Hand-over after the visit to the integrator, for design.

He fits out one customer's staff restaurant and reception, site by site, and wants a wheeled humanoid service robot: two arms with hands, a head with a face, on a wheeled base. It packs meal boxes, fetches from shelves, helps in the kitchen and greets guests. We'd build 50 a year.

**Moving about**
- Passes an 800 mm doorway; at most 1.9 m tall when driving; turns on the spot within 1.2 m.
- 1.5 m/s between stations, with a stop inside 1 m. Sidesteps along a worktop at 0.3 m/s.
- Floor may be 15 mm out of level under one wheel.
- At most 100 kg, for the site's platform lift.

**Working**
- 4 kg an arm, held out level. Bags and crates are carried by their handles or between both hands.
- Takes things from surfaces 0.7 to 2.0 m high, with the grip at least 150 mm beyond its own front edge at either height.
- Face 1.4 to 1.8 m up when greeting.

**Power**
- 48 V, three hours on a charge. His 5 A chargers must fill it in 8 hours. Batteries change without tipping or lifting the robot.

**Safety**
- Stop buttons on the robot and a radio stop. After a stop the arms and body must not sink, the computers stay on, and staff can free a trapped person by hand.
- Where the body comes down or folds onto its base, leave an arm's gap to ISO 13854 (120 mm).
- His buttons, switch and charging socket fit 22 mm panel holes.

**Fitting out**
- His technician changes computers and fuses on site with the arms left on.

Indoors, dry, among people.

Our works mills, turns, welds and bends sheet and tube, and assembles. Suppliers nearby do castings, forgings, extrusion, injection and rubber moulding, vacuum forming, printing in plastic and metal, plating, paint and circuit boards.

# The design

**How high the shoulders must go**

The arm decides the rest. I take 240 mm from shoulder to elbow, 316 to the wrist, and 160 more to the middle of the grip: 716 mm straight. The wheels' front edge lies 376 mm ahead of the shoulders.

With fixed shoulders the best height is midway, at 1350 mm. Both limits are then 650 mm away, and the grip gets √(716² − 650²) = 300 mm forward, which is still over the base. A longer arm would need 836 mm. Its payload alone asks 33 N m of the shoulder, and its own weight grows too. So the shoulders move.

A folding leg could do it. Two 400 mm links that give 485 mm of travel put the knee 368 mm off the load line at the bottom. With about 40 kg above it, load included, that is 40 × 9.81 × 0.368 = 144 N m, held all day. A vertical slide holds the same 390 N on a screw and a brake. I take the slide, with the shoulder at 1173 to 1658 mm.

**The lifting column**

An 85 mm square aluminium extrusion stands on a milled foot. Inside it a second extrusion, the mast, carries the torso on a profile rail. The two carriages sit 265 mm apart. Travel 485, spacing 265 and carriage length 60 make 810 mm, so the rail is 830, the next length in steps of 40. Two level, loaded arms put 94 N m on the carriages, or 94 / 0.265 = 355 N each, against 5.1 kN.

A 16 × 10 ball screw lifts the mast. The 2.55 N m motor gives about 1,440 N at 90 % efficiency, and 200 mm/s needs 1200 rpm. Extrusions come bowed and twisted, so gauged shims go under the carriages. The column's screws float in wide holes and are tightened with the nut run right down, so the screw places the column.

**A base that sidesteps**

Two driven wheels with castors can't move sideways. Four steered wheels can, with eight drives. Mecanum wheels need four. Each has nine rubber rollers at 45° between folded steel plates, on a 200 W geared servo with a brake. The wheel turns at up to 1200°/s, which is 2.1 m/s at 101.5 mm radius.

A wheel that lifts can't steer, so the rear axle rocks by 2°. Over a 580 mm track that takes 20 mm.

Both wheels on a side have rollers of the same hand. The front pair's floor rollers point at the robot's centre, so only the rear pair can turn it, and only the front pair pushes it sideways. Forward, the brakes give 4 × 4.8 / 0.1015 = 189 N, or 1.9 m/s² with 98 kg. Sideways they give half, so I limit sideways speed to 0.4 m/s.

The two batteries lie low in the folded steel hull. At full height and reach with 8 kg I estimate the centre of mass 720 mm up and 97 ahead. It then tips at 9.81 × (275 − 97) / 720 = 2.4 m/s². Raised or reaching out, it drives at 0.5 m/s at most.

**Arm joints, sized from the hand back**

All with 4 kg on a level arm; the arm's own weight is an estimate.

| Joint | Needs, N m | Rated, N m |
|---|---|---|
| Shoulder pitch, roll | 28 + 19 = 47 | 47 |
| Upper arm twist | 27 | 28 |
| Elbow | 26 | 28 |
| Wrist pitch | 7 | 10 |
| Wrist yaw | 5 | 6 |

Planetary gears are the alternative. Five arc minutes of play in one shoulder joint is 1 mm at the grip, and the joints add up. Strain wave gears avoid that. The size 20 gear's 28 N m is too little for the shoulder, so the shoulder gets size 25 at 120:1, and the twists and elbow size 20 at 100:1.

Ten modules share one build: frameless motor, brake, two absolute encoders and driver board behind the gear, round an 8 mm cable bore. The 0.7 N m brake holds 84 N m through the larger gear and 70 through the smaller. Wrist and neck use complete bought actuators.

**Links, elbow and hands**

The four links from shoulder to forearm are milled from 7075, a few hundred a year in all. Castings would need patterns and be weaker. Three dowels that fit one way only tie each link to its module's output.

The elbow axis lies 20 mm ahead of the limb. The covers above and below it each keep behind a line about 25° from the limb, so the elbow can just fold to 130°.

Each hand has four small screw cylinders for the fingers and two servos for the thumb. A steel link curls each fingertip with its finger. The cylinders' screws lock themselves, so a handle hangs in hooked fingers without power. A fingertip presses with about 8 N, an estimate still to be tested. Hand pieces are sintered nylon with reamed pin holes, because the nylon comes out of the printer with its holes small.

**Frame and covers at fifty a year**

The torso frame is bolted from 12 mm milled plates and 4 mm laser-cut sheets. Nearly every cover has its own shape, and fifty sets a year don't carry that many moulds. They're sintered from nylon powder, mostly 2.5 mm thick, with their screw bosses built in. The deck is large and shallow, so it's vacuum-formed ABS.

**Leads, and what a stop does**

A coiled cable climbs inside the column to a board in the chest. From there one lead runs through each arm's hollow joints, soldered at one driver and plugged at the next; the hand camera's thin cable runs uncut beside it. Loose cores in the bores take the twist.

A stop first drops one wired line to every drive, and each ramps down by itself, the base at 1.5 m/s². After 1.5 s the contactors open and the brakes close; the computers are fed ahead of the contactors. Four hold-to-release buttons then open the brakes, two on the tail for wheels and lift, two on the back for the arms.

**Assembly and service**

Modules and wheels are built on the bench. Then come chassis and axles, lift and column, deck and computer bay, torso frame with the shoulder pitch modules, torso covers, neck and head. The arms go on from the shoulder outward, and the batteries last. These are drawers that slide in from the right between the wheels and plug themselves in. With the lid slid up the column, the bay's lower halves pull off and bare computers and fuses.

**Check against the brief**

- Doorway 800 mm: met, 677 over the wheel screws.
- Driving height: met at the usual lift height, 1712 with the antenna; right up it is 2022, so the controller bars driving with the lift more than 1900 − 1712 = 188 mm above usual. Face: met, centre at 1592.
- Turning circle: met, under 1015 mm corner to corner.
- 1.5 m/s: met, 2.1 possible. Stop: 1.5² / (2 × 1.5) = 0.75 m, met if relay and radio react within 0.25 / 1.5 = 0.17 s, which the receiver's order must demand.
- Sidestep: met, 0.4 m/s. Floor: met, 20 mm.
- Mass: met, 90 of 100 kg. Loaded it's a calculated 98, so it must be weighed before it rides the platform lift like that.
- 4 kg an arm: not shown, with nothing to spare at the shoulder and an estimated arm weight. The arm must be weighed and, if it's over, lightened or given larger gears. The hand's hold is to be tested. A pinch holds less, as the thumb's pad presses with only 0.5 / 0.027 = 19 N, but the brief has bags and crates carried by their handles or between both hands.
- Crates between both hands: the upper arm twists press with 28 / 0.496 = 56 N, so 4 kg a side needs a friction of 39 / 56 = 0.7. The bare nylon palms need rubber pads, or the fingers must go under.
- Reach: met, 161 mm past the front edge at 0.7 m and 252 at 2.0 m.
- Three hours: to be tested. Two 48 V, 15 Ah packs allow 480 W on average.
- Charging: met, 30 Ah / 5 A = 6 h with the robot switched off. Battery change: met.
- Stop buttons, radio stop in the same chain, computers staying on: met. Holding still: met in the arm modules, 84 N m against 47 and 70 against 27. The lift's brake must hold 40 × 9.81 × 0.010 / (2π) = 0.6 N m and the wrist's 7 and 5, which their orders must still state. The buttons on the lid and the back are reached only from behind, so a third sits on the belly, 1050 mm up at the usual lift height.
- Freeing a person by hand: missed so far. With 8 kg in its hands the body weighs nearly 40 kg to lift while someone holds the button, and the fingers' screws stay locked. The lift's screw needs a hand crank, at 40 × 9.81 × 0.010 / (2π × 0.9) = 0.7 N m, and the fingers and thumb need a release that works by hand without power. How the crank gets at the screw, which ends inside the motor and the mast, and what unlocks the fingers must still be worked out.
- Arm's gap: met at the column, 141 mm between the collars with the torso right down. Missed at the hands: hanging straight down, the fingertips, 101 mm past the middle of the grip, then come within 1173 − 716 − 101 − 257 = 99 mm of the deck's pads, whose tops are 257 mm up. With the lift's lower stop 15 mm further down it would be 84; much higher it can't go, since it leaves √(716² − 473²) − 376 = 161 mm of reach at 0.7 m. A deck 21 mm lower beside the bay would give the fingertips their 120 mm, but not the open thumb: its tip, 735 mm below the shoulder, comes within 1173 − 735 − 418 = 20 mm of the lid's rounded edge. So the arms must be lifted first, and what makes sure of that, a safe limit on the lift or a stop in the shoulders, must still be worked out.
- 22 mm panel holes: met. Computers and fuses with the arms on: met; the bay computers' screws come from under their floor and need a short angled key, and the arms' fuses are behind the torso's back cover.

Weak spots still open: the sideways drive and braking, which all four wheels would share if the front two changed sides; and the upper arm's cover meets the chest just inside hanging straight, where the controller has to stop it until the cover is cut back or the shoulder gets a stop.

Two weigh more: the thumb servos have no brake, so a thing pinched against the thumb may drop when power goes; self-locking drives must replace them, if need be in a thicker thumb. The lidars aren't in the stop chain and there is no bumper; safety-rated scanners must be added that stop the wheels alone, or every guest it greets would halt the arms too. They cost more and must look out low in the base through open slots, since the bay's dark band is over 300 mm up and misses someone lying on the floor; room for them, with a view past the wheels, must still be found.

The model that follows doesn't have these changes yet. Its release waits for the scanners, the thumb drives, the hands' gap, the two means of freeing a person and the other open points above.

design.py (build123d, millimetres) builds the pieces and their assembly, and ends with product, the parts list, where each made piece names the folder of its shop programs. Part 1 of 6:

FILE: design.py
"""A two-armed service robot on a lifting column and a mecanum base. It faces -y; its left arm is on +x."""

import functools
import math
from bisect import bisect
from collections import defaultdict, namedtuple
from itertools import accumulate

from build123d import *


WALL = 2.5  # printed covers
SEAM = 0.6  # between two covers
BOSS_D, PILOT_D = 8, 2.3  # for the 2.9 screws in plastic
FIT = 0.04  # off every spigot
PITCH = {2: 0.4, 2.5: 0.45, 3: 0.5, 4: 0.7, 5: 0.8, 6: 1, 8: 1.25, 26: 1.5}
CLEAR = {2: 2.4, 2.5: 2.9, 3: 3.4, 4: 4.5, 5: 5.5, 6: 6.6, 8: 9}
HEAD_BORE = {2.5: 5, 3: 6, 4: 7.5, 5: 9.5, 6: 11, 8: 14}

# Wheels
WHEELBASE, TRACK, WHEEL_R = 550, 580, 101.5
ROLLERS, ROLLER_AT, ROLLER_L, ROLLER_END_R = 9, 83, 92, 12.7
CORE_D, CORE_PLAY, AXLE_D, AXLE_L = 16, 0.2, 8, 94
HUB_D, HUB_L, HUB_SPIGOT, HUB_PCD, HUB_WELL = 56, 85, 30, 43, 25
PLATE_T, PLATE_R, TAB_W = 2.5, 68, 18
SHAFT_D, KEY_W, KEY_L, KEYWAY_TO = 16, 5, 32, 10.3  # key to DIN 6885
SHAFT_SHOULDER, SHAFT_L, HUB_SEAT = 15, 60, 2  # from the gear's flange; from the hub's middle
GEAR_SQ, GEAR_L, GEAR_PILOT, GEAR_PCD = 60, 190, 50, 70  # 60 mm servo flange

# Chassis
HULL_W, HULL_Z0, HULL_Z1, TUB_T = 340, 67, 186, 2.5
BEAM_L, BEAM_W, BEAM_T, BEAM_UP, BEAM_DOWN = 484, 76, 4, 41, 34
BULKHEAD_T, THRUST, BEAM_WAY, BEAM_WAY_X = 12, 2, 18, 27
TUB_Y0, TUB_Y1 = (BEAM_W - WHEELBASE) / 2, (WHEELBASE - BEAM_W) / 2 - THRUST
INNER_W = HULL_W - 2 * TUB_T
GEAR_X, MOTOR_PLATE_T, MOTOR_PLATE_BOLT, GEAR_SUNK = 230, 10, 16, 5.2
MOTOR_PLATE_PLAY, MOTOR_PLATE_EDGE, PIVOT_SHIM = 0.25, 1, 1  # for the bends' scatter and the powder coat
BEAM_BOLTS = [(x, z) for x in (-135, 135) for z in (-18, 14)]
PIVOT_D, BUSH_D, PIVOT_PCD, ROCK, STOP_X, STOP_D, STOP_HOLE = 20, 23, 38, 2, 100, 13, 20
WALL_BOLT_Z, FLOOR_BOLT_X = (95, 165), (-120, 120)
FOOT_W, FOOT_T, FOOT_BOLT_Y = 120, 30, (-40, 40)
FOOT_POCKET, FOOT_POCKET_X, FOOT_WEB, MOTOR_RECESS, SCREW_WAY = (80, 100, 10), 104, 10, 112, 24
BATTERY, BATTERY_Y, BATTERY_Z, BATTERY_PLAY = (317, 84, 72), 106, 81, 1  # two drawers that pull out to the right
DOOR, DOOR_BOLT, PACK_BOLT, DOOR_LIP = (124, 82), 53, 25, 14
RUNNER, RUNNER_LIP, RUNNER_BOLT_X = (290, 14), (4, 6), (-120, 110)
DOCK, DOCK_BOLTS, DOCK_PINS = (50, 60), [(-20, 0), (20, 0)], 20
HATCH, HATCH_BOLT, CLINCH_D, LIFT_WAY = 120, 48, 6.4, (-85, 0)  # under the lift's motor
NOSE_Y, NOSE_R, NOSE_T, NOSE_BOLTS = 345, 28, 4, [(x, y) for x in (-150, 150) for y in (250, 322)]
SONAR_X, SONAR_Z, SONAR_D, SONAR_RING, SIDE_SONARS = 102, 159, 16, 30, [(-125, 168), (125, 168)]
PANEL_HOLE, PANEL_X, PANEL_Z, SWITCH_L = 22, 66, 165, 40  # 22 mm panel holes for switch, socket and buttons
RELEASE_L, TAIL_RELEASE_X, BACK_RELEASE_X, BACK_RELEASE_Y = 24, (-22, 22), (-45, 45), (91, 99)  # brake releases: wheels and lift on the tail, the arms on the back

# Deck and bay
DECK_W, DECK_L, DECK_R, DECK_Z1, DECK_T = 476, 700, 70, 255, 2.6
FLOOR_T, BAND_T, BAND_W, GLUE_LINE = 3, 12, 14, 0.15
RIM_Z = HULL_Z1 + FLOOR_T
BAND_Z, DECK_Z0 = RIM_Z + BAND_T, RIM_Z + 2 * BAND_T + GLUE_LINE
RIM_BOLTS = [(x * (DECK_W - BAND_W) / 2, y) for x in (-1, 1) for y in (-180, 0, 180)]
DECK_OPENING, PAD, PAD_X = (256, 510, 30), (30, 440, 2), 184
POST_D, POSTS = 14, [(x, y) for x in (-105, 105) for y in (-125, 125)]
BAY_W, BAY_L, BAY_R, BAY_Z0, BAY_Z1, BAY_T, LID_Z = 328, 376, 48, 311, 394, 3, 421
PLINTH_ROWS = [(256.5, 332, 550, 60), (259.5, 308, 470, 52), (265, 288, 395, 45), (273, 276, 342, 41), (284, 272, 322, 40)]  # z, width, length, corner
PLINTH_BOLTS = [(x, y) for x in (-145, 145) for y in (-110, 110)]
STOP_BUTTON_Y, LID_BOLT_X, CABLE_HOLE = 125, 55, 28
POWER_BOARD, POWER_BOARD_AT, CHEST_BOARD, CHEST_BOARD_Z, BOARD_EDGE, BOARD_T = (200, 110), (0, 203), (130, 80), 1255, 5, 1.6
BOARD_LIFT, TERMINAL_GAP = 5, 14
# Where the leads plug into the boards, from each board's middle
POWER_PLUGS = {"rear battery": (90, 16), "front battery": (90, -4), "switch": (-62, 46), "charger": (62, 46), "rear left wheel": (33, 40), "rear right wheel": (-33, 40), "rear sensors": (16, 48),
               "rear lamp": (-16, 48), "to contactors": (54, -47), "from contactors": (-54, -47), "front left wheel": (78, -47), "front right wheel": (-78, -47), "riser": (5, -33),
               "converter": (37, -46), "lift": (-90, -8), "resistor": (-90, 26), "safety relay": (-35, -47), "stop button": (-19, -47), "front sensors": (20, -49), "front lamp": (-7, -49),
               "base computer": (-34, -33), "network switch": (-20, -33), "AI computer": (32, -31), "release buttons": (0, 39)}
CHEST_PLUGS = {"riser": (0, 30), "left arm": (-46, 26), "right arm": (46, 26), "neck": (-29, 30), "gateway": (30, -32), "stop button": (0, -32), "light": (-57, -14), "release buttons": (-16, -34), "front stop button": (57, -14)}

# Lift
COLUMN_W, COLUMN_WALL, COLUMN_Z1, COLUMN_PORT, GROOVE_X = 85, 4, 1220, 34, 22
MAST, MAST_WALL, MAST_PORT, MAST_BORE, MAST_Z0 = (49, 66), 2.5, (19, 27.5), 26, 540
LIFT_DOWN, LIFT_UP, LEAD, SCREW_D = 175, 310, 10, 16  # at the bottom 141 is left between the collars, for an arm (ISO 13854)
RAIL, RAIL_Z0, RAIL_PITCH, RAIL_HOLES = (24, 8.5, 830), 545, 40, 21  # miniature profile rail 24 wide
CARRIAGE, CARRIAGE_Z, CARRIAGE_BOLTS = (40, 14, 60), (885, 1150), 28  # its long carriage; 14 from the rail's seat to its top
SEAT_DEPTH, SEAT_W, SHIM_W = 1, 25, 8  # the rail's milled seat; shims as thick stand under the carriages
CARRIAGE_HOLE, COLUMN_HOLE = (4, 7, 2), (10, 15, 8.2)  # hole, counterbore and its depth: wide, so that guide and column can be set to the ball screw
CARRIER_T, RISER_Y, RISER_D, END_BUSH = 16, 23, 8, (MAST_BORE - 0.3, 6.6, 10, 1)
COIL_R, COIL_Z, COIL_TURNS, COIL_WAY, COIL_WAY_X = 28, 226, 7, 25, 5
MOTOR_SQ, MOTOR_L, MOTOR_Z, MOTOR_PCD = 80, 95, 168, 90  # 80 mm servo flange
THRUST_BEARING, THRUST_CAP_PCD = (12, 28, 12), 36
LOWER_COLLAR_ROWS = [(421, 130, 124, 14), (439, 102, 100, 10), (470, 98, 97, 9), (495, 93, 93, 8), (499, 90, 90, 7)]
UPPER_COLLAR_ROWS = [(815, 90, 90, 7), (821, 95, 95, 9), (850, 101, 99, 10), (874, 106, 103, 12), (887, 114, 108, 15), (896, 125, 113, 20), (903, 136, 118, 26)]
COLLAR_BOLT_X, COLLAR_BOLT_Z = 12, 480

# Torso. Rows: z, half width, front, back, fullness
TORSO_ROWS = [(903, 69, -60, 60, 4), (918, 90, -74, 71, 3.7), (932, 108, -88, 81, 3.4), (946, 120, -94, 86, 3.2), (965, 131, -97, 90, 3.1), (986, 138, -98, 92, 3),
              (1016, 141, -99, 94, 3), (1086, 143, -99, 95, 3), (1148, 146, -101, 97, 3), (1218, 152, -107, 100, 2.9), (1253, 157, -110, 101, 2.8), (1275, 162, -111, 101, 2.7),
              (1297, 173, -110, 100, 2.6), (1320, 184, -108, 99, 2.6), (1356, 194, -102, 95, 2.6), (1390, 189, -91, 86, 2.6), (1415, 173, -79, 77, 2.5), (1424, 156, -74, 74, 2.45),
              (1434, 134, -70, 71, 2.4), (1445, 109, -66, 68, 2.3), (1457, 91, -63, 65, 2.2), (1468, 76, -61, 62, 2.2), (1477, 66, -60, 60, 2.2)]
TORSO_Z0, TORSO_Z1, TORSO_X = TORSO_ROWS[0][0], TORSO_ROWS[-1][0], 170
BIB = [(0, 1331), (68, 1331, 22), (107, 1445), (122, 1490), (0, 1490)]  # half outlines: x, z, corner
BIB_Z, NECK_Z = 1400, 1466
BELLY = [(0, 800), (200, 800), (200, 1055), (123, 1055, 30), (58, 1138, 28), (0, 1138)]
HIP = [(0, 800), (200, 800), (200, 1026), (70, 917, 14), (0, 917)]
WAIST_Z, SLOT_Z, SLOT, BELLY_STEP = 1055, 1119, (57, 12), (12, 1)
SHOULDER_X, SHOULDER_Z, SPLAY = 222, 1348, 4.5
TOP_Z, TOP_T, FRAME_Y, FRAME_T, FRAME_Z0 = 1395, 12, 46, 4, 925
PITCH_FACE_X, MOUNT_T, MOUNT_Z0 = 150, 12, 1303
TOP_BOLT_X, MOUNT_BOLT_Z, MOUNT_BOLT_Y = (-100, -45, 45, 100), (1315, 1380), (-36, 36)
CHEST_BOLTS, BELLY_BOLTS = [(x, z) for x in (-74, 74) for z in (1175, 1285)], [(x, z) for x in (-66, 66) for z in (975, 1070)]
BACK_BOLTS, LUMBAR_BOLTS = [(-70, 1120), (70, 1120), (-32, 1372), (32, 1372)], [(x, 1010) for x in (-66, 66)]
HIP_BOLTS, YOKE_BOLTS, UPPER_COLLAR_BOLT_X = [(x, 934) for x in (-30, 30)], [(x, 0) for x in (-74, 74)], 52
FRAME_WAY_X, LUMBAR_Z = 65, 1108
CAMERA, CAMERA_BOLTS, CHEST_CAMERA_Z = (90, 25, 25), [(-22.5, 0), (22.5, 0)], 1362

# Joint module; z = 0 is its output face
MODULE_L, BODY_D, REAR_PCD = 82, 70, 62
Size = namedtuple("Size", "d pcd pilot gear longer ratio rated peak")  # flat strain wave gears, with their own catalogue torques
SIZES = {25: Size(85, 75, 68, 63.5, 3, 120, 47, 117), 20: Size(70, 62, 56, 51, 0, 100, 28, 57)}  # all behind the gear lies so much further back
FLANGE_D, FLANGE_T, PILOT, LINK_PCD, GEAR_BOLT_PCD, RING_BORE = 48, 7, 20, 40, 30, 54
Z_RING, Z_GEAR, Z_CAM, Z_HOUSING, Z_SEAL, Z_BEARING, Z_STATOR = -7.5, -16.5, -23, -30, -31.5, -35.5, -41.5
Z_REAR_BEARING, Z_SEAT, Z_BRAKE, Z_CAP, Z_BOARD, Z_LEAD, Z_COAX = -54.8, -56, -61, -70.5, -73, -77, -78.8
Z_STEP, Z_HUB, Z_ARMATURE, Z_SPRING, Z_RIM, Z_MAGNET = -61.5, -62, -67.2, -68.7, -68.9, -69.9  # shims between step and hub set the brake's air gap to 0.2
STATOR_D, STATOR_L, ROTOR_D, ROTOR_BORE, SHAFT_BORE = 57, 13, 37, 22, 13
ROTOR_BEARING, RING_PLAY, SHAFT_PRESS = (17, 26, 5), 0.02, 0.01  # 6803 on a k5 shaft; it is bonded in an H7 seat, and holds the rotor both ways against the cam's thrust
REAR_BEARING, TUBE_BEARING = (20, 27, 4), (10, 15, 4)  # 6704 and 6700; their outer rings slide in H7 seats
TUBE_D, TUBE_WAIST, TUBE_BORE, TUBE_Z, TUBE_SEAT = 12, 11.5, 8, -4, -21
Z_TUBE_BEARING, Z_DISC, DISC_COLLAR = Z_MAGNET + TUBE_BEARING[2], -70.7, 1.8  # shims between bearing and disc set the disc 0.4 from its sensor
CAM_END, HUB_END, FLAT_DEPTH, HUB_BARREL = 16, 18, 0.5, 22  # the cam and the brake's hub are driven by flats, and bonded
BRAKE_D, BRAKE_BORE, BRAKE_PCD, RIVET_PCD = 45, 23, 39, 28
DRIVER_D, DRIVER_HOLE, DRIVER_PCD, DRIVER_ANGLE, LEAD_R, LEAD_ANGLE = 56, 14, 51, 67.5, 25.5, 135
MOTOR_RING, OUTPUT_DISC = (44, 30, 1.6), (28.5, 1)  # absolute nonius tracks: their fields die out within a millimetre or two
DRIVER_IN, SOCKETS = 31, [(0, 15), (45, 13)]  # power and data: angle, width; their flat plugs end inside the barrel
DRIVER_OUT, SOLDER_PADS = 25, {"motor": (90, 15), "brake": (160, 9), "data out": (243, 16), "out": (270, 12)}  # outside the encoder ring: angle, width
MOUNT_ANGLES, CASE_ANGLES = (0, 45, 135, 180, 225, 315), (90, 270)
DOWEL_PCD, DOWEL_ANGLES, DOWEL_Z, DOWEL_ZONE = 28, (90, 150, 270), -20, 0.02  # three pins tie flexspline, flange and link together, and fit one way only
CAP_DOWEL_PCD, RING_DOWEL_ANGLE = 64, 112.5  # these clock the housing

# Arm
UPPER_ARM, FOREARM, WRIST, HAND_DROP = 240, 316, 54, 36
LINK_T, RING_T, RING_GAP, LEAD_SLOT = 7, 6, 1.5, 6
ROLL_FACE_Y, TWIST_FACE, ELBOW_FACE_X, FOREARM_FOOT = -38, 190, 37.5, 49
PLATE_T_TOP, PLATE_W, SHANK_W, GUSSET_W, STEP_Z, KNEE_R = 14, 44, 36, 32, 70, 8.5  # the upper arm's link
NECK_W, SADDLE_X, BUTTRESS_X, BUTTRESS_ROOT, CUFF_REBATE = 48, 21.5, 29.5, 3, 3  # the two links at the elbow
ELBOW_AHEAD, ELBOW_CLOCK = 20, 35  # the covers close to 130 degrees, and both of the module's plugs lie under the cowl
LINK_HUB_D, HUB_END_X, WEB_T, PILOT_DEPTH, FOOT_R, DISC_R, HOOD_ANGLES = 50, -44, 9, 2.5, 36, 26, (105, 120)
RIB_R, RIB_T, RIB_Y, RIB_ANGLE = 43, 6, (-34.5, -21.5), 48  # the shoulder link's rib round the roll module
SHOULDER_ROWS = [(-192, -32, 61, 46.5, 2), (-157, -36.5, 59.5, 48.5, 2.1), (-130, -40.5, 58.5, 51, 2.2), (-105, -43.5, 58, 54, 2.3), (-80, -45.5, 57.5, 56.5, 2.5), (-58, -47, 57, 58.5, 2.6), (-44, -55, 57, 59.5, 2.7),
                 (-28, -64, 57, 61, 2.9), (-10, -74, 55, 62, 3.1), (8, -84, 51, 62, 3.3), (22, -90, 44.5, 61, 3.5), (35, -96, 34, 56.5, 3.5), (46, -100, 17.5, 49, 3.2), (54, -102, -1, 41, 2.8),
                 (61, -102, -24, 31, 2.4), (66, -100, -46, 22, 2.2), (68, -98, -56, 17, 2.1)]  # from the shoulder's centre: z, inner, outer, half depth, fullness
UPPER_ARM_END, ARM_SPLIT, ROLL_IN, ROLL_OUT = 183.4, 2, 10, 150
CHEEK_Y, CHEEK_R, HOOD_R = 37, 47.5, 67  # hairline seams for the roll and twist axes
ARM_BOLTS, FOOT_BOLT_X = [(x, -80) for x in (-40, 40)] + [(x, -160) for x in (-40.5, 40.5)], 10
COWL_ROWS = [(6, 40, -23, 20, 3.2), (20, 43, -28, 33, 3.2), (33, 45, -34.5, 41, 2.9), (45, 46, -40, 45, 2.4), (56, 46.5, -45, 46.5, 2)]
CUFF_ROWS = [(-92, 51, -51, 51, 2), (-78, 52, -50.5, 51.5, 2.1), (-62, 52, -47.5, 51, 2.3), (-44, 51, -40, 47, 2.7), (-30, 49, -33.5, 41, 3.2), (-18, 45, -27.5, 33, 3.2), (-6, 41, -22, 21, 3.2)]
FOREARM_ROWS = [(-256, 35, -35, 35, 2), (-246, 39, -39, 39, 2), (-228, 42.5, -42.5, 42.5, 2), (-190, 46, -46, 46, 2), (-144, 48.5, -48.5, 48.5, 2), (-92.6, 51, -51, 51, 2)]
COWL_BOLTS, CUFF_BOLTS = [(-40.6, 50.5), (40.6, 50.5)], [(-45.5, -80), (45.5, -80)]
SLEEVE_R, SLEEVE_X, ELBOW_BAND = 37.2, (-35, 29), 30
TUBE_OD, TUBE_ID, TUBE_END, FOREARM_BOLT_Z, ARCH_R = 54, 48.5, 268, (-160, -205), 33
FORK_GAP, FORK_W, FORK_R, FORK_ARCH, FORK_SPIGOT, FORK_ANGLES = 39, 70, 31, 38, 12, (0, 60, 120, 180)
FORK_TOP, FORK_WAY = FOREARM - TUBE_END, (6, 8)
Actuator = namedtuple("Actuator", "d length way rated peak grams")  # way: where a passage leads from its side into its bore
ACTUATORS = {50: Actuator(50, 48, 18, 10, 28, 340), 44: Actuator(44, 42, 13, 6, 16, 240)}
ACTUATOR_FLANGE, OUTPUT_PCD, IDLER_BEARING = 4.5, 17, (25, 37, 7)  # 6805
OUTPUT_D, OUTPUT_DOWEL_PCD, OUTPUT_DOWELS, WRIST_PILOT, IDLER_SHOULDER = 30, 24, (90, 180), 1.5, 27.5
WRIST_T, YAW_SEAT_Y, YAW_SEAT_T, HAND_PCD, HAND_DOWELS, HAND_TURN = 6, 20, 10, 28, (0, 180), 22.5
WRIST_SLOT, WRIST_SLOT_TURN, BRACKET_SLOT = (4.4, 4), 18, 5.6  # for the leads

# Hand; its back is +x and its forefinger at -y. Rows: z, palm, back, half width, fullness
PALM_ROWS = [(-73.5, -5, 17.5, 39.5, 6), (-66, -7, 19, 40, 6), (-48, -11, 19.5, 40, 5.5), (-28, -14, 19.5, 39, 5), (-12, -16, 19, 32, 3.6), (0, -18, 18, 21, 2.4)]
KNUCKLE, FINGER_Y, FINGER_W, PHALANX, TIPS = (4, -84), (-28.5, -9.5, 9.5, 28.5), 15.4, 40, {"Fingertip": 47, "Little fingertip": 38}
CURL, ROD_X, TONGUE_W, LINK_SHEET = 73, 6.5, 8, 1.5
PIN_D, PIN_SEAT, PIN_PLAY, NYLON_PRESS = 2, 2.05, 0.2, 0.05  # pin holes sinter small and are reamed; the play leaves the nylon room to swell
ROD_Z = ROD_X * math.tan(math.radians(CURL / 2))
ANCHOR, LEVER = (-4.2, 3.5), (3.8, 3.2)  # the link's pins from the knuckle and from the middle joint
LEVER_R, LEVER_END = math.hypot(ROD_X, ROD_Z), 3  # the phalanx's lever, and the radius round its pin
CYLINDER_D, CYLINDER_L, CYLINDER_NECK, TAIL, TAIL_PIN_D, TAIL_EYE = 11, 38.5, 3.5, (8, -31.5), 3, (6, 4)  # it rocks on the eye at its tail, so its rod only pushes and pulls
ROD_OPEN, ROD_SHUT = (Vector(KNUCKLE[0] + ROD_X - TAIL[0], 0, KNUCKLE[1] + z - TAIL[1]) for z in (ROD_Z, -ROD_Z))
LEAN = math.degrees(math.atan2(ROD_OPEN.X, -ROD_OPEN.Z))
THUMB_AXIS, THUMB_Z, THUMB_JOINT, THUMB_TIP = (-11, -23), -13, (46, -38), 42
THUMB_BACK, THUMB_SEAM, THUMB_HUB, THUMB_CHEEK = 2, 12, 9.5, (15.4, 19.2)
YOKE_Z, YOKE_T, YOKE_W, YOKE_PIN, YOKE_GAP = -41, 6, 10, (4, 12), 0.3  # the thumb's second bearing, under its servo
HORN_PLAY = 0.4  # the thumb's two pins bear before the servo's horn does
GRIP_PAD, PALM_CAMERA, PALM_CAMERA_AT = (16, 8, 2), (14, 10, 7), (-12.5, 9.5, -15)
SERVO, SERVO_SHAFT, SPLINE_D, SPLINE_L, HORN_L, HORN_T = (24, 11, 18), 5.5, 5, 3.5, 9, 1.5
BOARD_PEGS, PLUG_WELL = [(26.2, -7.3), (19.6, 4)], (9, 22)  # the well takes the plug on the board's back in either hand
HAND_BOARD, HAND_BOARD_AT, BACK_X, BACK_BOLTS_AT = [(28.5, -9, 1), (19, 7.5, 1)], (7, -19), 10.5, [(-19, -40), (19, -40), (0, -62)]

# Neck and head. Rows: y, half width, half height, fullness
HEAD_Z, FACE_Z, EAR_Z, EAR_D, EAR_X, EAR_T = 1597, 1592, 1594, 111, 139, 12
HEAD_ROWS = [(-82, 125, 89, 3.9), (-78, 131, 94, 3.7), (-68, 136, 98, 3.5), (-45, 138, 100, 3.5), (-5, 138, 100, 3.5), (30, 134, 96, 3.4), (56, 123, 86, 3.2), (74, 103, 70, 3), (84, 76, 50, 2.8), (88, 50, 32, 2.6)]
FACE, FACE_Y, FACE_T, FACE_EDGE, HEAD_SPLIT = (233, 160, 6, 10, 40), -79, 6, 4, -58  # width, height, bow of the sides and of the top, corner
INDICATOR, INDICATOR_D, ANTENNA_X = (-71, 1634), 14, 143
NECK_SPACER, PAN_PCD_TURN, NECK = 35, 45, (106, 64, 24, 1468, 1514)
PAN_SEAT = TOP_Z + TOP_T + NECK_SPACER + ACTUATOR_FLANGE
PAN_FACE = PAN_SEAT + ACTUATORS[44].length
TILT_Z = PAN_FACE + HAND_DROP
HEAD_FRAME_Y, HEAD_FRAME_T, HEAD_POST_T, HEAD_POST_Z = -52, 3, 8, (1565, 1620)
DISPLAY, DISPLAY_Z, HEAD_CAMERA_Z = (184, 110, 22), 1578, 1648  # 8 inch panel
DISPLAY_BOLTS = [(x, y) for x in (-80, 80) for y in (-30, 40)]
HEAD_WAYS, ANTENNA_LEAD_Z = [(-36, HEAD_CAMERA_Z), (-73, 1637)], 1621
BEZEL_BOLTS = [(x, z) for x in (-104, 104) for z in (1552, 1646)]
SKULL_BOLTS = [(s * x, z) for s in (-1, 1) for x, z in ((100, 1574), (62, 1645))]

# Bought electrical units: size, what carries it, where
Unit = namedtuple("Unit", "size on spots what grams")
UNITS = {
    "Contactor": Unit((46, 60, 48), "deck", [(-45, -110), (45, -110)], "DC contactor 48 V 100 A, 24 V coil, with mirror contact", 210),
    "Safety relay": Unit((100, 76, 23), "deck", [(-62, -215)], "two-channel safety relay 24 V 2 W, with instant and timed contacts and a feedback loop", 170),
    "Converter": Unit((115, 76, 30), "deck", [(55, -215)], "DC converter 48 V to 24 V 300 W", 480),
    "Brake resistor": Unit((40, 150, 20), "deck", [(-165, 0)], "braking resistor 10 ohm 100 W with thermal switch", 200),
    "Precharge resistor": Unit((28, 44, 16), "deck", [(-92, -92)], "wirewound resistor 10 ohm 50 W", 40),
    "Precharge relay": Unit((40, 26, 30), "deck", [(-82, -158)], "force-guided precharge relay 60 V 6 A, 24 V coil, with a contact that closes 0.5 s later", 70),
    "Stop receiver": Unit((56, 80, 28), "deck", [(-170, -185)], "radio emergency stop receiver 24 V 2 W, two contacts", 150),
    "AI computer": Unit((108, 110, 72), "bay", [(102, 0)], "AI computer 24 V 60 W with fan", 870),
    "Base computer": Unit((108, 116, 42), "bay", [(-102, 0)], "fanless computer 24 V 25 W", 620),
    "Network switch": Unit((90, 26, 46), "bay", [(0, -62)], "5-port gigabit Ethernet switch 24 V 3 W, with power on two ports", 160),
    "Lidar": Unit((56, 56, 42), "bay", [(0, -148), (0, 148)], "scanning lidar 24 V 3 W", 170),
}
HEAD_UNIT, HEAD_UNIT_AT = (80, 54, 18), (-35, 1600)
GATEWAY, GATEWAY_Z, BACK_BUTTON_Z, BACK_BUTTON_Y = (100, 50, 24), 1090, 1165, (94, 99)
FRONT_BUTTON_Z, FRONT_BUTTON_Y = 1050, (-95, -100)  # the stop button on the belly: its seat's inside and outside
FAN, FAN_T, FAN_BOLT, FAN_BORE, FAN_DUCT, FANS = 60, 15, 25, 57, 8, [(-95, 110), (95, 110)]


# ---------------------------------------------------------------- Drawing aids

LOW = (Align.CENTER, Align.CENTER, Align.MIN)
X, Y, Z = Vector(1, 0, 0), Vector(0, 1, 0), Vector(0, 0, 1)
FLIP = Rot(180, 0, 0)
Bore = namedtuple("Bore", "at way d depth tap sink sink_depth cone ream through")


def polar(r, angle):
    return r * math.cos(math.radians(angle)), r * math.sin(math.radians(angle))


def facing(origin, z_dir, x_dir=None):
    return (Plane(origin, x_dir, z_dir) if x_dir else Plane(origin, z_dir=z_dir)).location


def circle_of(pcd, angles, z=0, down=False):
    """Places on a bolt circle. A screw or a hole goes in along each place's -z."""
    return [Pos(*polar(pcd / 2, a), z) * (FLIP if down else Pos()) for a in angles]


def every(count, start=0):
    return [start + 360 * k / count for k in range(count)]


def on(frame, spots):
    return [frame * spot for spot in spots]


def corners(size, edge):
    return [(i * (size[0] / 2 - edge), j * (size[1] / 2 - edge)) for i in (-1, 1) for j in (-1, 1)]


def axis_of(place):
    return Plane(place).z_dir


def block(x0, x1, y0, y1, z0, z1):
    return Solid.make_box(x1 - x0, y1 - y0, z1 - z0, Plane((x0, y0, z0)))


def rod(d, start, way, length):
    return Solid.make_cylinder(d / 2, length, Plane(start, z_dir=way))


def outline(points, plane=Plane.XY):
    """A polygon whose corners may carry a radius as a third number."""
    face = Face(Wire.make_polygon([p[:2] for p in points]))
    for p in (p for p in points if len(p) > 2):
        face = face.fillet_2d(p[2], [min(face.vertices(), key=lambda v: math.dist((v.X, v.Y), p[:2]))])
    return plane * face


def both_sides(half):
    """The whole outline from its half at +x."""
    side = [p for p in half if p[0]]
    return side + [(-p[0], *p[1:]) for p in reversed(side)]


def slab(face, way, start, end):
    return Solid.extrude(face.moved(Pos(way * start)), way * (end - start))


def rounded(width, length, corner, z=0):
    return outline([(*p, corner) for p in ((-width / 2, -length / 2), (width / 2, -length / 2), (width / 2, length / 2), (-width / 2, length / 2))], Plane.XY.offset(z))


def blend(sketch, radius=4.2):
    """Rounds the inside corners of the sketch being drawn, for the cutter."""
    face = sketch.sketch_local.face()
    hollow = lambda v: sum(face.is_inside(Vector(v) + Vector(*polar(0.3, a))) for a in every(48, 1)) > 25
    fillet([v for v in sketch.vertices() if hollow(v)], radius)


def octagon(width, cut):
    return both_sides([(width / 2 - cut, -width / 2), (width / 2, cut - width / 2), (width / 2, width / 2 - cut), (width / 2 - cut, width / 2)])


def stack(rows, wall=0.0, ruled=True):
    """A solid through rounded rectangles: z, width, length, corner."""
    return Solid.make_loft([rounded(w - 2 * wall, length - 2 * wall, r - wall, z).outer_wire() for z, w, length, r in rows], ruled)


def turned(profile):
    """The solid of a half section: diameter, z."""
    return Solid.revolve(outline([(d / 2, *rest) for d, *rest in profile], Plane.XZ), 360, Axis.Z)


def ring(outer, inner, z0, z1, edge=0.0):
    rim = [(outer - 2 * edge, z0), (outer, z0 + edge), (outer, z1 - edge), (outer - 2 * edge, z1)] if edge else [(outer, z0), (outer, z1)]
    return turned([(inner, z0), *rim, (inner, z1)])


def drill(part, spots, d, depth, tap=0, sink=0, sink_depth=0, cone=0, ream=False, through=True):
    """Holes in the part being built. tap: thread length; sink: counterbore; cone: countersink. A blind hole ends in the drill's point."""
    core, full = (d - PITCH[d], tap) if tap else (d - 0.2, depth - 0.5) if ream else (d, 0)
    mouth = [(sink, 0), (sink, -sink_depth), (d, -sink_depth)] if sink else [(cone, 0), (d, (d - cone) / 2)] if cone else [(d, 0)]
    end = [(d, -depth), (0, -depth)] if through else [(d, -full), (core, -full)] * bool(full) + [(core, -depth), (0, -depth - 0.3 * core)]
    tool = turned([(0, 0), *mouth, *end])
    add([spot * tool for spot in spots], mode=Mode.SUBTRACT)
    part.bores = getattr(part, "bores", []) + [Bore(tuple(s.position), tuple(-axis_of(s)), d, depth, tap, sink, sink_depth, cone, ream, through) for s in spots]


def clearance(part, spots, m, depth, sunk=0):
    drill(part, spots, CLEAR[m], depth, sink=HEAD_BORE[m] if sunk else 0, sink_depth=sunk)


def tapped(part, spots, m, depth, through=False):
    drill(part, spots, m, depth if through else depth + 3 * PITCH[m], tap=depth, through=through)


def reamed(part, spots, d, depth, through=True):
    """For a dowel pin."""
    drill(part, spots, d, depth, ream=True, through=through)


def finished(part):
    """The solid, with the list of its holes for the shop."""
    part.part.bores = getattr(part, "bores", [])
    return part.part


def plain(solid):
    with BuildPart() as part:
        add(solid)
    return finished(part)


def mirrored(piece):
    with BuildPart() as part:
        add(piece.mirror(Plane.XZ))
    flip = lambda v: (v[0], -v[1], v[2])
    part.bores = [bore._replace(at=flip(bore.at), way=flip(bore.way)) for bore in piece.bores]
    return finished(part)


def largest(shape):
    return max(shape.solids(), key=lambda s: s.volume)


Bend = namedtuple("Bend", "start end angle radius reach")  # the flange lies left of the line and folds up


def k_factor(radius, t):
    return 0.38 if radius <= t else 0.43 if radius <= 3 * t else 0.5


def allowance(angle, radius, t):
    return math.radians(angle) * (radius + k_factor(radius, t) * t)


def unfolded(outside, radius, t, height=None):
    """For a square bend whose outer face lies at outside: where its line, or a place so high on its flange, lies in the flat."""
    start = outside - radius - t
    return start + allowance(90, radius, t) / 2 if height is None else start + allowance(90, radius, t) + height - radius - t


def folded(flat, t, bends):
    sheet, flanges = Solid.extrude(flat, Z * t), []
    for bend in bends:
        along, half = Vector(*bend.end) - Vector(*bend.start), allowance(bend.angle, bend.radius, t) / 2
        frame = facing(Vector(*bend.start), Z, along)
        pivot = Axis((0, -half, t + bend.radius), X)
        flange = (frame.inverse() * sheet) & block(-0.01, along.length + 0.01, half, bend.reach, -1, t + 1)
        corner = Solid.revolve(outline([(0, 0), (along.length, 0), (along.length, t), (0, t)], Plane.XZ.offset(half)), bend.angle, pivot)
        flanges += [frame * corner, frame * (Pos(0, -2 * half) * largest(flange)).rotate(pivot, bend.angle)]
        sheet = largest(sheet - frame * block(-0.01, along.length + 0.01, -half, bend.reach, -1, t + 1))
    return sheet.fuse(*flanges)


def oval(plane, x0, x1, y0, y1, n, count=32):
    """A closed section; n is 2 for an ellipse and 6 for nearly a rectangle."""
    power = lambda v: math.copysign(abs(v) ** (2 / n), v)
    fine = [Vector((x0 + x1) / 2 + (x1 - x0) / 2 * power(math.sin(t)), (y0 + y1) / 2 + (y1 - y0) / 2 * power(math.cos(t))) for t in (k * math.pi / 400 for k in range(801))]
    run = [0, *accumulate((b - a).length for a, b in zip(fine, fine[1:]))]
    spots = [(bisect(run, s := run[-1] * k / count) - 1, s) for k in range(count)]
    points = [plane.from_local_coords(fine[i] + (fine[i + 1] - fine[i]) * ((s - run[i]) / (run[i + 1] - run[i]))) for i, s in spots]
    return Wire([Edge.make_spline(points, periodic=True, parameters=list(range(count + 1)))])


def even(rows, count):
    """Rows at even steps, on curves that pass through the given ones and never overshoot them."""
    steps = [math.hypot(b[0] - a[0], max(abs(v - u) for u, v in zip(a[1:5], b[1:5]))) for a, b in zip(rows, rows[1:])]
    rates = [[(v - u) / h for u, v in zip(a, b)] for a, b, h in zip(rows, rows[1:], steps)]
    slopes = [rates[0], *([2 * p * q / (p + q) if p * q > 0 else 0 for p, q in zip(a, b)] for a, b in zip(rates, rates[1:])), rates[-1]]
    out = []
    for i in range(count):
        s, k = i * sum(steps) / (count - 1), 0
        while k < len(steps) - 1 and s > steps[k]:
            s, k = s - steps[k], k + 1
        t, h = s / steps[k], steps[k]
        out.append([(1 + 2 * t) * (1 - t) ** 2 * a + t * (1 - t) ** 2 * h * p + t * t * (3 - 2 * t) * b + t * t * (t - 1) * h * q for a, b, p, q in zip(rows[k], rows[k + 1], slopes[k], slopes[k + 1])])
    return out


def sculpted(rows, wall=0.0, count=12, plane=Plane.XY, ends=(-0.5, -0.5)):
    """A smooth solid through rows: z, x0, x1, y0, y1, fullness. With a wall, the room inside it, which stops short of the two ends by so much."""
    if wall:
        slope = lambda k, i: (rows[min(k + 1, len(rows) - 1)][i] - rows[max(k - 1, 0)][i]) / (rows[min(k + 1, len(rows) - 1)][0] - rows[max(k - 1, 0)][0])
        rows = [[r[0], *(r[i] + wall * math.hypot(1, slope(k, i)) * (1 if i % 2 else -1) for i in range(1, 5)), r[5]] for k, r in enumerate(rows)]
        rows[0][0] += min(ends[0], 0)
        rows[-1][0] -= min(ends[1], 0)
    solid = Solid.make_loft([oval(plane.offset(z), *rest) for z, *rest in even(rows, count)])
    return largest(solid & plane.location * block(-500, 500, -500, 500, rows[0][0] + (ends[0] if ends[0] > 0 else -1), rows[-1][0] - (ends[1] if ends[1] > 0 else -1))) if wall and max(ends) > 0 else solid


def centred(rows):
    return [(z, -half, half, front, back, n) for z, half, front, back, n in rows]


def pillars(spots, length, inside, d=BOSS_D):
    """Bosses that rise from each place along its +z until they meet a cover."""
    return [largest(spot * rod(d, (0, 0, 0), Z, length) & inside) for spot in spots]


def screw_wells(spots, floor=3, d=6.4):
    """For a screw that goes through a boss: its hole, and the well that its head comes down."""
    return [spot * turned([(0, -1), (3.4, -1), (3.4, floor), (d, floor), (d, 150), (0, 150)]) for spot in spots]


def pilots(spots, depth=9):
    return [spot * rod(PILOT_D, (0, 0, -1), Z, depth + 1) for spot in spots]


# ---------------------------------------------------------------- Standard parts

def make_screw(standard, d, length):
    head, socket = {"ISO4762": ({2: 3.8, 2.5: 4.5, 3: 5.5, 4: 7, 5: 8.5, 6: 10, 8: 13}.get(d), d), "ISO7380": ({6: 10.5}.get(d, 1.9 * d), 0.55 * d),
                    "ISO10642": (2.24 * d, 0), "TAPPING": (1.9 * d, 0.83 * d)}[standard]
    shank = [(0, -length), (0.2 * d, -length), (d, 0.8 * d - length)] if standard == "TAPPING" else [(0, -length), (0.76 * d, -length), (d, 0.12 * d - length)]
    crown = {"ISO4762": [(d, 0), (head, 0), (head, 0.9 * d), (0.9 * head, d)], "ISO7380": [(d, 0), (head, 0), (head, 0.15 * socket), (0.9 * head, 0.4 * socket), (0.42 * head, socket)],
             "ISO10642": [(d, -0.62 * d), (head, 0)], "TAPPING": [(d, 0), (head, 0), (head, 0.58 * socket), (0.65 * head, socket)]}[standard]
    with BuildPart() as part:
        add(turned(shank + crown + [(0, socket)]))
        with BuildSketch(Plane.XY.offset(socket)):
            RegularPolygon(0.4 * d if standard == "ISO4762" else 0.3 * d, 6, major_radius=False)
        extrude(amount=-0.45 * d, mode=Mode.SUBTRACT)
    return finished(part)


def make_ring(outer, inner, height, edge=0.0):
    """A washer, spacer, pin or plain ring that stands on z = 0."""
    return plain(ring(outer, inner, 0, height, edge))


def raceway(bore, outside, width, play=0.0):
    land = bore + 0.32 * (outside - bore) + 2 * play
    return [(land, 0), (land, 0.3 * width + play), (land - 1, 0.3 * width + play), (land - 1, 0.7 * width - play), (land, 0.7 * width - play), (land, width)]


def make_inner_ring(bore, outside, width):
    return plain(turned([(bore, 0), *raceway(bore, outside, width), (bore, width)]))


def make_outer_ring(bore, outside, width):
    return plain(turned([(outside, 0.3), (outside - 0.6, 0), *raceway(bore, outside, width, 0.05), (outside - 0.6, width), (outside, width - 0.3)]))


def unit_bolts(size):
    return corners(size, 7)[::3]


def make_unit(size, bolts, m=3, ribs=0):
    """A cased electrical unit with tapped holes in its base."""
    with BuildPart() as part:
        Box(*size, align=LOW)
        fillet(part.edges().filter_by(Axis.Z), min(3, size[1] / 4))
        if ribs:
            with Locations((0, 0, size[2])), GridLocations((size[0] - 16) / (ribs - 1), 1, ribs, 1):
                Box(4, size[1] - 14, 10, mode=Mode.SUBTRACT)
        if bolts:
            tapped(part, [Pos(*p) * FLIP for p in bolts], m, 2.6 * m)
    return finished(part)


# ---------------------------------------------------------------- Joint module

def make_output_flange():
    with BuildPart() as part:
        pilot = PILOT - FIT
        add(turned([(16, 2), (pilot - 1, 2), (pilot, 1.5), (pilot, 0), (FLANGE_D - 1, 0), (FLANGE_D, -0.5), (FLANGE_D, 0.5 - FLANGE_T), (FLANGE_D - 1, -FLANGE_T), (pilot, -FLANGE_T),
                    (pilot, TUBE_SEAT + 0.5), (pilot - 1, TUBE_SEAT), (TUBE_D + 1, TUBE_SEAT), (TUBE_D, TUBE_SEAT + 0.5), (TUBE_D, TUBE_Z), (10, TUBE_Z), (10, -1)]))
        clearance(part, circle_of(GEAR_BOLT_PCD, every(6)), 4, FLANGE_T, sunk=4.2)
        tapped(part, circle_of(LINK_PCD, every(6, 30)), 4, FLANGE_T, through=True)
        reamed(part, circle_of(DOWEL_PCD, DOWEL_ANGLES), 4, FLANGE_T)
    return finished(part)


def make_cable_tube(size):
    """It is bonded in the flange; its rear end runs in a sealed bearing in the rotor shaft, and carries the encoder disc."""
    front, seat = TUBE_D - FIT, TUBE_BEARING[0] + SHAFT_PRESS
    shoulder, end = (z - SIZES[size].longer for z in (Z_TUBE_BEARING, Z_DISC - DISC_COLLAR))
    with BuildPart() as part:
        add(turned([(TUBE_BORE + 0.6, TUBE_Z), (front - 0.6, TUBE_Z), (front, TUBE_Z - 0.3), (front, TUBE_SEAT), (TUBE_WAIST, TUBE_SEAT - 0.5), (TUBE_WAIST, shoulder), (seat, shoulder),
                    (seat, end + 0.3), (seat - 0.6, end), (TUBE_BORE + 0.6, end), (TUBE_BORE, end + 0.3), (TUBE_BORE, TUBE_Z - 0.3)]))
    return finished(part)


def make_roller_inner_ring():
    with BuildPart() as part:
        add(ring(50, PILOT, Z_GEAR + 0.5, -FLANGE_T, 0.3))
        clearance(part, circle_of(GEAR_BOLT_PCD, every(6), -FLANGE_T), 4, 9)
        reamed(part, circle_of(DOWEL_PCD, DOWEL_ANGLES, -FLANGE_T), 4, 9)
    return finished(part)


def make_roller_outer_ring(size):
    s = SIZES[size]
    with BuildPart() as part:
        add(turned([(50.1, Z_RING + 2), (RING_BORE - 1, Z_RING + 2), (RING_BORE - FIT, Z_RING + 1.5), (RING_BORE - FIT, Z_RING), (s.d, Z_RING), (s.d, Z_GEAR), (s.pilot, Z_GEAR), (s.pilot, Z_GEAR + 1.2), (50.1, Z_GEAR + 1.2)]))
        clearance(part, circle_of(s.pcd, MOUNT_ANGLES, Z_RING), 3, 9)
        clearance(part, circle_of(s.pcd, CASE_ANGLES, Z_RING), 3, 9, sunk=3.2)
        reamed(part, circle_of(s.pcd, [RING_DOWEL_ANGLE], Z_RING), 3, 5, through=False)
    return finished(part)


def make_circular_spline(size):
    s = SIZES[size]
    teeth, end = Z_CAM - s.longer, Z_HOUSING - s.longer
    with BuildPart() as part:
        add(turned([(s.pilot - 3, Z_GEAR + 1), (s.pilot - FIT, Z_GEAR + 1), (s.pilot - FIT, Z_GEAR), (s.d, Z_GEAR), (s.d, end), (s.pilot - FIT, end), (s.pilot - FIT, end - 1),
                    (s.gear + 0.2, end - 1), (s.gear + 0.2, teeth), (s.pilot - 3, teeth)]))
        clearance(part, circle_of(s.pcd, every(8), Z_GEAR), 3, Z_GEAR - end)
    return finished(part)


def make_flexspline(size):
    s, top = SIZES[size], Z_GEAR + 0.5
    end = Z_HOUSING - s.longer
    with BuildPart() as part:
        add(turned([(PILOT, top), (38, top), (38, top - 1), (s.gear, top - 1), (s.gear, end), (s.gear - 1.6, end), (s.gear - 1.6, top - 1.8), (38, top - 1.8), (38, top - 5), (PILOT, top - 5)]))
        tapped(part, circle_of(GEAR_BOLT_PCD, every(6), top), 4, 5, through=True)
        reamed(part, circle_of(DOWEL_PCD, DOWEL_ANGLES, top), 4, 5)
    return finished(part)


def driven_ring(outer, bore, z0, z1, edge=0.0):
    """The reducer's cam or the brake's hub: its bore has a flat."""
    return ring(outer, bore, z0, z1, edge) + block(-3, 3, -bore / 2 - 0.5, FLAT_DEPTH - bore / 2, z0, z1)


def make_wave_generator(size):
    return plain(driven_ring(SIZES[size].gear - 1.8, CAM_END, Z_HOUSING, Z_CAM, 0.3))


def make_housing(size):
    s, seat, width = SIZES[size], ROTOR_BEARING[1] + RING_PLAY, ROTOR_BEARING[2]
    step = [(s.d, Z_STATOR - 1), (BODY_D, Z_STATOR - 6)] if s.d > BODY_D else []
    with BuildPart() as part:
        add(turned([(s.pilot + 1, Z_HOUSING), (s.d - 1, Z_HOUSING), (s.d, Z_HOUSING - 0.5), *step, (BODY_D, Z_SEAT + 0.5), (BODY_D - 1, Z_SEAT), (STATOR_D + 0.8, Z_SEAT), (STATOR_D + FIT, Z_SEAT + 0.4),
                    (STATOR_D + FIT, Z_STATOR), (52, Z_STATOR), (52, Z_BEARING - width), (seat + 1, Z_BEARING - width), (seat, Z_BEARING - width + 0.5), (seat, Z_BEARING), (21.5, Z_BEARING),
                    (21.5, Z_SEAL - 3), (23, Z_SEAL - 3), (23, Z_SEAL - 0.5), (24, Z_SEAL), (s.pilot, Z_SEAL), (s.pilot, Z_HOUSING - 0.5)]))
        tapped(part, circle_of(s.pcd, every(8), Z_HOUSING), 3, 8.5)
        tapped(part, circle_of(REAR_PCD, every(8, 22.5), Z_SEAT, down=True), 3, 10)
    return finished(part)


def make_stator():
    with BuildPart() as part:
        add(ring(STATOR_D, ROTOR_D + 1, 0, STATOR_L, 0.4))
        with PolarLocations(ROTOR_D / 2 + 1, 12):
            Box(3, 2, 2 * STATOR_L + 2, mode=Mode.SUBTRACT)  # slot openings
    return finished(part)


SHAFT_FLATS = [(CAM_END, Z_HOUSING, Z_CAM), (HUB_END, Z_MAGNET, Z_STEP)]


def make_rotor_shaft():
    front, rear, tube = ROTOR_BEARING[0] + SHAFT_PRESS, REAR_BEARING[0] + SHAFT_PRESS, TUBE_BEARING[1]
    cam, hub, seat, shoulder = CAM_END - FIT, HUB_END - FIT, ROTOR_BORE - FIT, Z_BEARING - ROTOR_BEARING[2]
    with BuildPart() as part:
        add(turned([(SHAFT_BORE, Z_CAM), (cam - 0.8, Z_CAM), (cam, Z_CAM - 0.4), (cam, Z_HOUSING), (front, Z_HOUSING - 0.5), (front, shoulder), (19.5, shoulder), (19.5, Z_STATOR), (24, Z_STATOR),
                    (24, Z_STATOR - 1), (seat, Z_STATOR - 1), (seat, Z_STATOR - 11.5), (21.5, Z_STATOR - 12), (21.5, Z_REAR_BEARING), (rear, Z_REAR_BEARING), (rear, Z_STEP + 0.3),
                    (rear - 0.6, Z_STEP), (hub, Z_STEP), (hub, Z_MAGNET + 0.3), (hub - 0.6, Z_MAGNET), (tube + 0.6, Z_MAGNET), (tube, Z_MAGNET + 0.3), (tube, Z_TUBE_BEARING + 1), (SHAFT_BORE, Z_TUBE_BEARING + 1)]))
        add([block(-5, 5, -d, FLAT_DEPTH - (d - FIT) / 2, z0, z1) for d, z0, z1 in SHAFT_FLATS], mode=Mode.SUBTRACT)
    return finished(part)


def board_spots(z):
    return circle_of(DRIVER_PCD, every(3, DRIVER_ANGLE), z, down=True)

def make_brake_seat():
    _, seat, width = REAR_BEARING
    spigot, floor = STATOR_D - FIT, Z_REAR_BEARING - width - 0.5
    with BuildPart() as part:
        add(turned([(seat + 1, Z_REAR_BEARING), (spigot - 0.8, Z_REAR_BEARING), (spigot, Z_REAR_BEARING - 0.4), (spigot, Z_SEAT), (BODY_D - 1, Z_SEAT), (BODY_D, Z_SEAT - 0.5), (BODY_D, Z_CAP + 0.5), (BODY_D - 1, Z_CAP),
                    (spigot, Z_CAP), (spigot, Z_BOARD + 0.4), (spigot - 0.8, Z_BOARD), (BRAKE_D + 1.2, Z_BOARD), (BRAKE_D + 0.2, Z_BOARD + 0.5), (BRAKE_D + 0.2, Z_BRAKE), (BRAKE_BORE, Z_BRAKE), (BRAKE_BORE, floor),
                    (seat, floor), (seat, Z_REAR_BEARING - 0.5)]))
        clearance(part, circle_of(REAR_PCD, every(8, 22.5), Z_SEAT), 3, Z_SEAT - Z_CAP)
        clearance(part, circle_of(BRAKE_PCD, CASE_ANGLES, Z_REAR_BEARING), 2.5, Z_REAR_BEARING - Z_BRAKE, sunk=2.5)
        tapped(part, board_spots(Z_BOARD), 2, 5.5)
        drill(part, circle_of(2 * LEAD_R - 3, [LEAD_ANGLE], Z_REAR_BEARING), 7, Z_REAR_BEARING - Z_BOARD)  # motor and brake leads
        add([Rot(0, 0, angle) * block(18, 30, -width / 2, width / 2, Z_BOARD, Z_CAP) for angle, width in SOLDER_PADS.values()], mode=Mode.SUBTRACT)  # for the leads' solder joints
    return finished(part)


def make_brake():
    with BuildPart() as part:
        add(ring(BRAKE_D, BRAKE_BORE, Z_BRAKE - 6, Z_BRAKE, 0.3))
        drill(part, circle_of(BRAKE_PCD, CASE_ANGLES, Z_BRAKE), 2.5, 5.2, tap=5, through=False)
    return finished(part)


def rivets(start, z, down=False):
    """Three rivets that pass the brake's spring from this face."""
    return [spot * turned([(0, 0), (2, 0), (2, 0.2), (3.4, 0.2), (3.4, 0.8), (0, 0.8)]) for spot in circle_of(RIVET_PCD, every(3, start), z, down)]


def make_brake_armature():
    """It hangs on the spring alone, so the magnet can pull it across the gap."""
    with BuildPart() as part:
        add(ring(BRAKE_D - 1, BRAKE_BORE, Z_SPRING, Z_ARMATURE))
        add(rivets(0, Z_SPRING, down=True))
        drill(part, circle_of(RIVET_PCD, every(3, 60), Z_ARMATURE), 4, Z_ARMATURE - Z_SPRING)
    return finished(part)


def make_brake_spring():
    with BuildPart() as part:
        add(ring(RIVET_PCD + 6, RIVET_PCD - 5, Z_RIM, Z_SPRING))
        drill(part, circle_of(RIVET_PCD, every(6), Z_SPRING), 2, Z_SPRING - Z_RIM)
    return finished(part)


def make_brake_hub():
    with BuildPart() as part:
        add([driven_ring(HUB_BARREL, HUB_END, Z_MAGNET, Z_HUB), driven_ring(MOTOR_RING[0], HUB_END, Z_MAGNET, Z_RIM)])
        add(rivets(60, Z_RIM))
        drill(part, circle_of(RIVET_PCD, every(3), Z_RIM), 4, Z_RIM - Z_MAGNET)
    return finished(part)


def make_output_disc():
    """A nonius track on a steel carrier, with a collar for the cable tube; z = 0 is its back."""
    (d, t), bore = OUTPUT_DISC, TUBE_BEARING[0] + FIT
    return plain(turned([(bore, 0), (d, 0), (d, -t), (13, -t), (13, -DISC_COLLAR), (bore, -DISC_COLLAR)]))


def make_driver_board():
    """It lies face down in the module, so its angles run the other way."""
    with BuildPart() as part:
        with BuildSketch() as board:
            Circle(DRIVER_D / 2)
            for angle, width in SOCKETS:
                Rectangle(DRIVER_IN, width, rotation=-angle, align=(Align.MIN, Align.CENTER))
            blend(board, 1)
            Circle(DRIVER_HOLE / 2, mode=Mode.SUBTRACT)
            with PolarLocations(DRIVER_PCD / 2, 3, -DRIVER_ANGLE):
                Circle(1.1, mode=Mode.SUBTRACT)
            with Locations(polar(LEAD_R + 0.5, -LEAD_ANGLE)):
                Circle(2.5, mode=Mode.SUBTRACT)  # motor and brake leads
        extrude(amount=BOARD_T)
    return finished(part)


def make_module_cap():
    with BuildPart() as part:
        add(turned([(STATOR_D + 0.6, Z_CAP), (BODY_D - 1, Z_CAP), (BODY_D, Z_CAP - 0.5), (BODY_D, 0.3 - MODULE_L), (BODY_D - 0.6, -MODULE_L), (13, -MODULE_L), (12, 0.5 - MODULE_L), (12, 2 - MODULE_L),
                    (STATOR_D, 2 - MODULE_L), (STATOR_D, Z_CAP - 0.3)]))
        drill(part, circle_of(REAR_PCD, every(4, 67.5), -MODULE_L, down=True), CLEAR[3], MODULE_L + Z_CAP, cone=6.72)
        clearance(part, circle_of(REAR_PCD, every(4, 22.5), -MODULE_L, down=True), 3, MODULE_L + Z_CAP)
        add([Rot(0, 0, angle) * block(20, 40, -width / 2 - 0.5, width / 2 + 0.5, 2 - MODULE_L, Z_CAP) for angle, width in SOCKETS], mode=Mode.SUBTRACT)
        reamed(part, circle_of(CAP_DOWEL_PCD, CASE_ANGLES, -MODULE_L, down=True), 3, MODULE_L + Z_CAP)
    return finished(part)


def make_actuator_case(size):
    """z = 0 is the seat of its rear flange."""
    a = ACTUATORS[size]
    with BuildPart() as part:
        add(turned([(0, -ACTUATOR_FLANGE), (a.d + 12, -ACTUATOR_FLANGE, 1.5), (a.d + 12, 0), (a.d - FIT, 0), (a.d - FIT, a.length - 3), (a.d - 2, a.length - 2), (30.1, a.length - 2), (30.1, a.length - 10),
                    (8, a.length - 10), (8, 8), (0, 8)]))
        clearance(part, circle_of(a.d + 6, every(4, 45)), 3, ACTUATOR_FLANGE)
        add(rod(6, (0, 0, a.way), -X, a.d), mode=Mode.SUBTRACT)
    return finished(part)


def make_actuator_output(size):
    a = ACTUATORS[size]
    with BuildPart() as part:
        add(ring(OUTPUT_D - FIT, 8, a.length - 9.9, a.length, 0.4))
        tapped(part, circle_of(OUTPUT_PCD, every(4, 45), a.length), 3, 7)
        reamed(part, circle_of(OUTPUT_DOWEL_PCD, OUTPUT_DOWELS, a.length), 3, 6.5, through=False)
    return finished(part)


# ---------------------------------------------------------------- Arm links

PITCH_FACE = facing((PITCH_FACE_X - SHOULDER_X, 0, 0), X, Y)  # each output face, from its joint's centre
ROLL_FACE = facing((0, ROLL_FACE_Y, 0), -Y, -Z)  # its sockets point down
ELBOW_FACE = facing((ELBOW_FACE_X, -ELBOW_AHEAD, 0), X, (0, *polar(1, ELBOW_CLOCK)))
ELBOW_OUTPUT = facing((ELBOW_FACE_X, -ELBOW_AHEAD, 0), X, -Z)
TWIST_OUTPUT = facing((0, 0, UPPER_ARM - TWIST_FACE), -Z, -X)
ROLL_OUTPUT = facing((0, ROLL_FACE_Y, 0), -Y, -Z)
FOREARM_OUTPUT = facing((0, 0, -FOREARM_FOOT - MODULE_L), -Z, X)
HUNG = Rot(0, 0, 22.5)  # brings a twist module's rear screws under the holes of its foot
UPPER_TWIST, LOWER_TWIST = TWIST_OUTPUT * HUNG * Rot(0, 0, 180), FOREARM_OUTPUT * HUNG
WRIST_SEAT = facing((FORK_W / 2, 0, 0), -X, -Z)
YAW_SEAT = facing((0, YAW_SEAT_Y, -WRIST), -Y, -Z)
WRIST_FACE_X, YAW_FACE_Y = FORK_W / 2 - ACTUATORS[50].length, YAW_SEAT_Y - ACTUATORS[44].length
ARM_FOOT = TWIST_FACE - MODULE_L
ROLLED = Rot(0, -SPLAY, 0)
EITHER_SIDE = (RING_DOWEL_ANGLE, RING_DOWEL_ANGLE + 180)  # a bracket that serves the left and the right arm


def hood_spots(angles=HOOD_ANGLES):
    return [facing((x * SIZES[25].d / 2, ROLL_FACE_Y + RING_GAP + RING_T / 2, z * SIZES[25].d / 2), (x, 0, z)) for x, z in (polar(1, a) for a in angles)]


def rear_spots(y, z):
    """Where a cover bears on the flat at the back of a bracket's foot."""
    return [facing((x, y, z), Y) for x in (-FOOT_BOLT_X, FOOT_BOLT_X)]


ARM_SPOTS, COWL_SPOTS, CUFF_SPOTS = rear_spots(FOOT_R, LINK_T / 2 - ARM_FOOT), rear_spots(NECK_W / 2, UPPER_ARM - TWIST_FACE - LINK_T / 2), rear_spots(FOOT_R, LINK_T / 2 - FOREARM_FOOT)


def seat_ring(part, face, size, dowels=(RING_DOWEL_ANGLE,)):
    """Bore, screw and dowel holes where a module's front sits in a bracket."""
    add(face * rod(RING_BORE, (0, 0, 1), -Z, 10), mode=Mode.SUBTRACT)
    clearance(part, on(face, circle_of(SIZES[size].pcd, MOUNT_ANGLES, -RING_GAP)), 3, RING_T, sunk=3.2)
    reamed(part, on(face, circle_of(SIZES[size].pcd, dowels, -RING_GAP)), 3, RING_T)


def output_dowels(part, face, depth, through=True):
    reamed(part, [spot * FLIP for spot in on(face, circle_of(DOWEL_PCD, DOWEL_ANGLES))], 4, depth, through)


def seat_output(part, face, slot, thick=LINK_T, sunk=0):
    """Pilot bore, lead slot, screw and dowel holes where a bracket sits on a module's output."""
    add(face * rod(PILOT, (0, 0, -1), Z, thick + 1), mode=Mode.SUBTRACT)
    add(face * slab(rounded(slot + 3, LEAD_SLOT, 2.9), Z, 0, thick).moved(Pos((slot - 3) / 2, 0)), mode=Mode.SUBTRACT)
    clearance(part, on(face, circle_of(LINK_PCD, every(6, 30), thick)), 4, thick, sunk)
    output_dowels(part, face, 5.5 if sunk else thick, through=not sunk)


def twist_foot(part, z, face):
    """The foot that a twist module hangs under."""
    drill(part, [Pos(0, 0, z + LINK_T)], 16, LINK_T)
    clearance(part, circle_of(REAR_PCD, every(4, 45), z + LINK_T), 3, LINK_T)
    reamed(part, on(face, circle_of(CAP_DOWEL_PCD, CASE_ANGLES, -MODULE_L)), 3, 5.5, through=False)
    tapped(part, rear_spots(FOOT_R, z + LINK_T / 2), 3, 7)
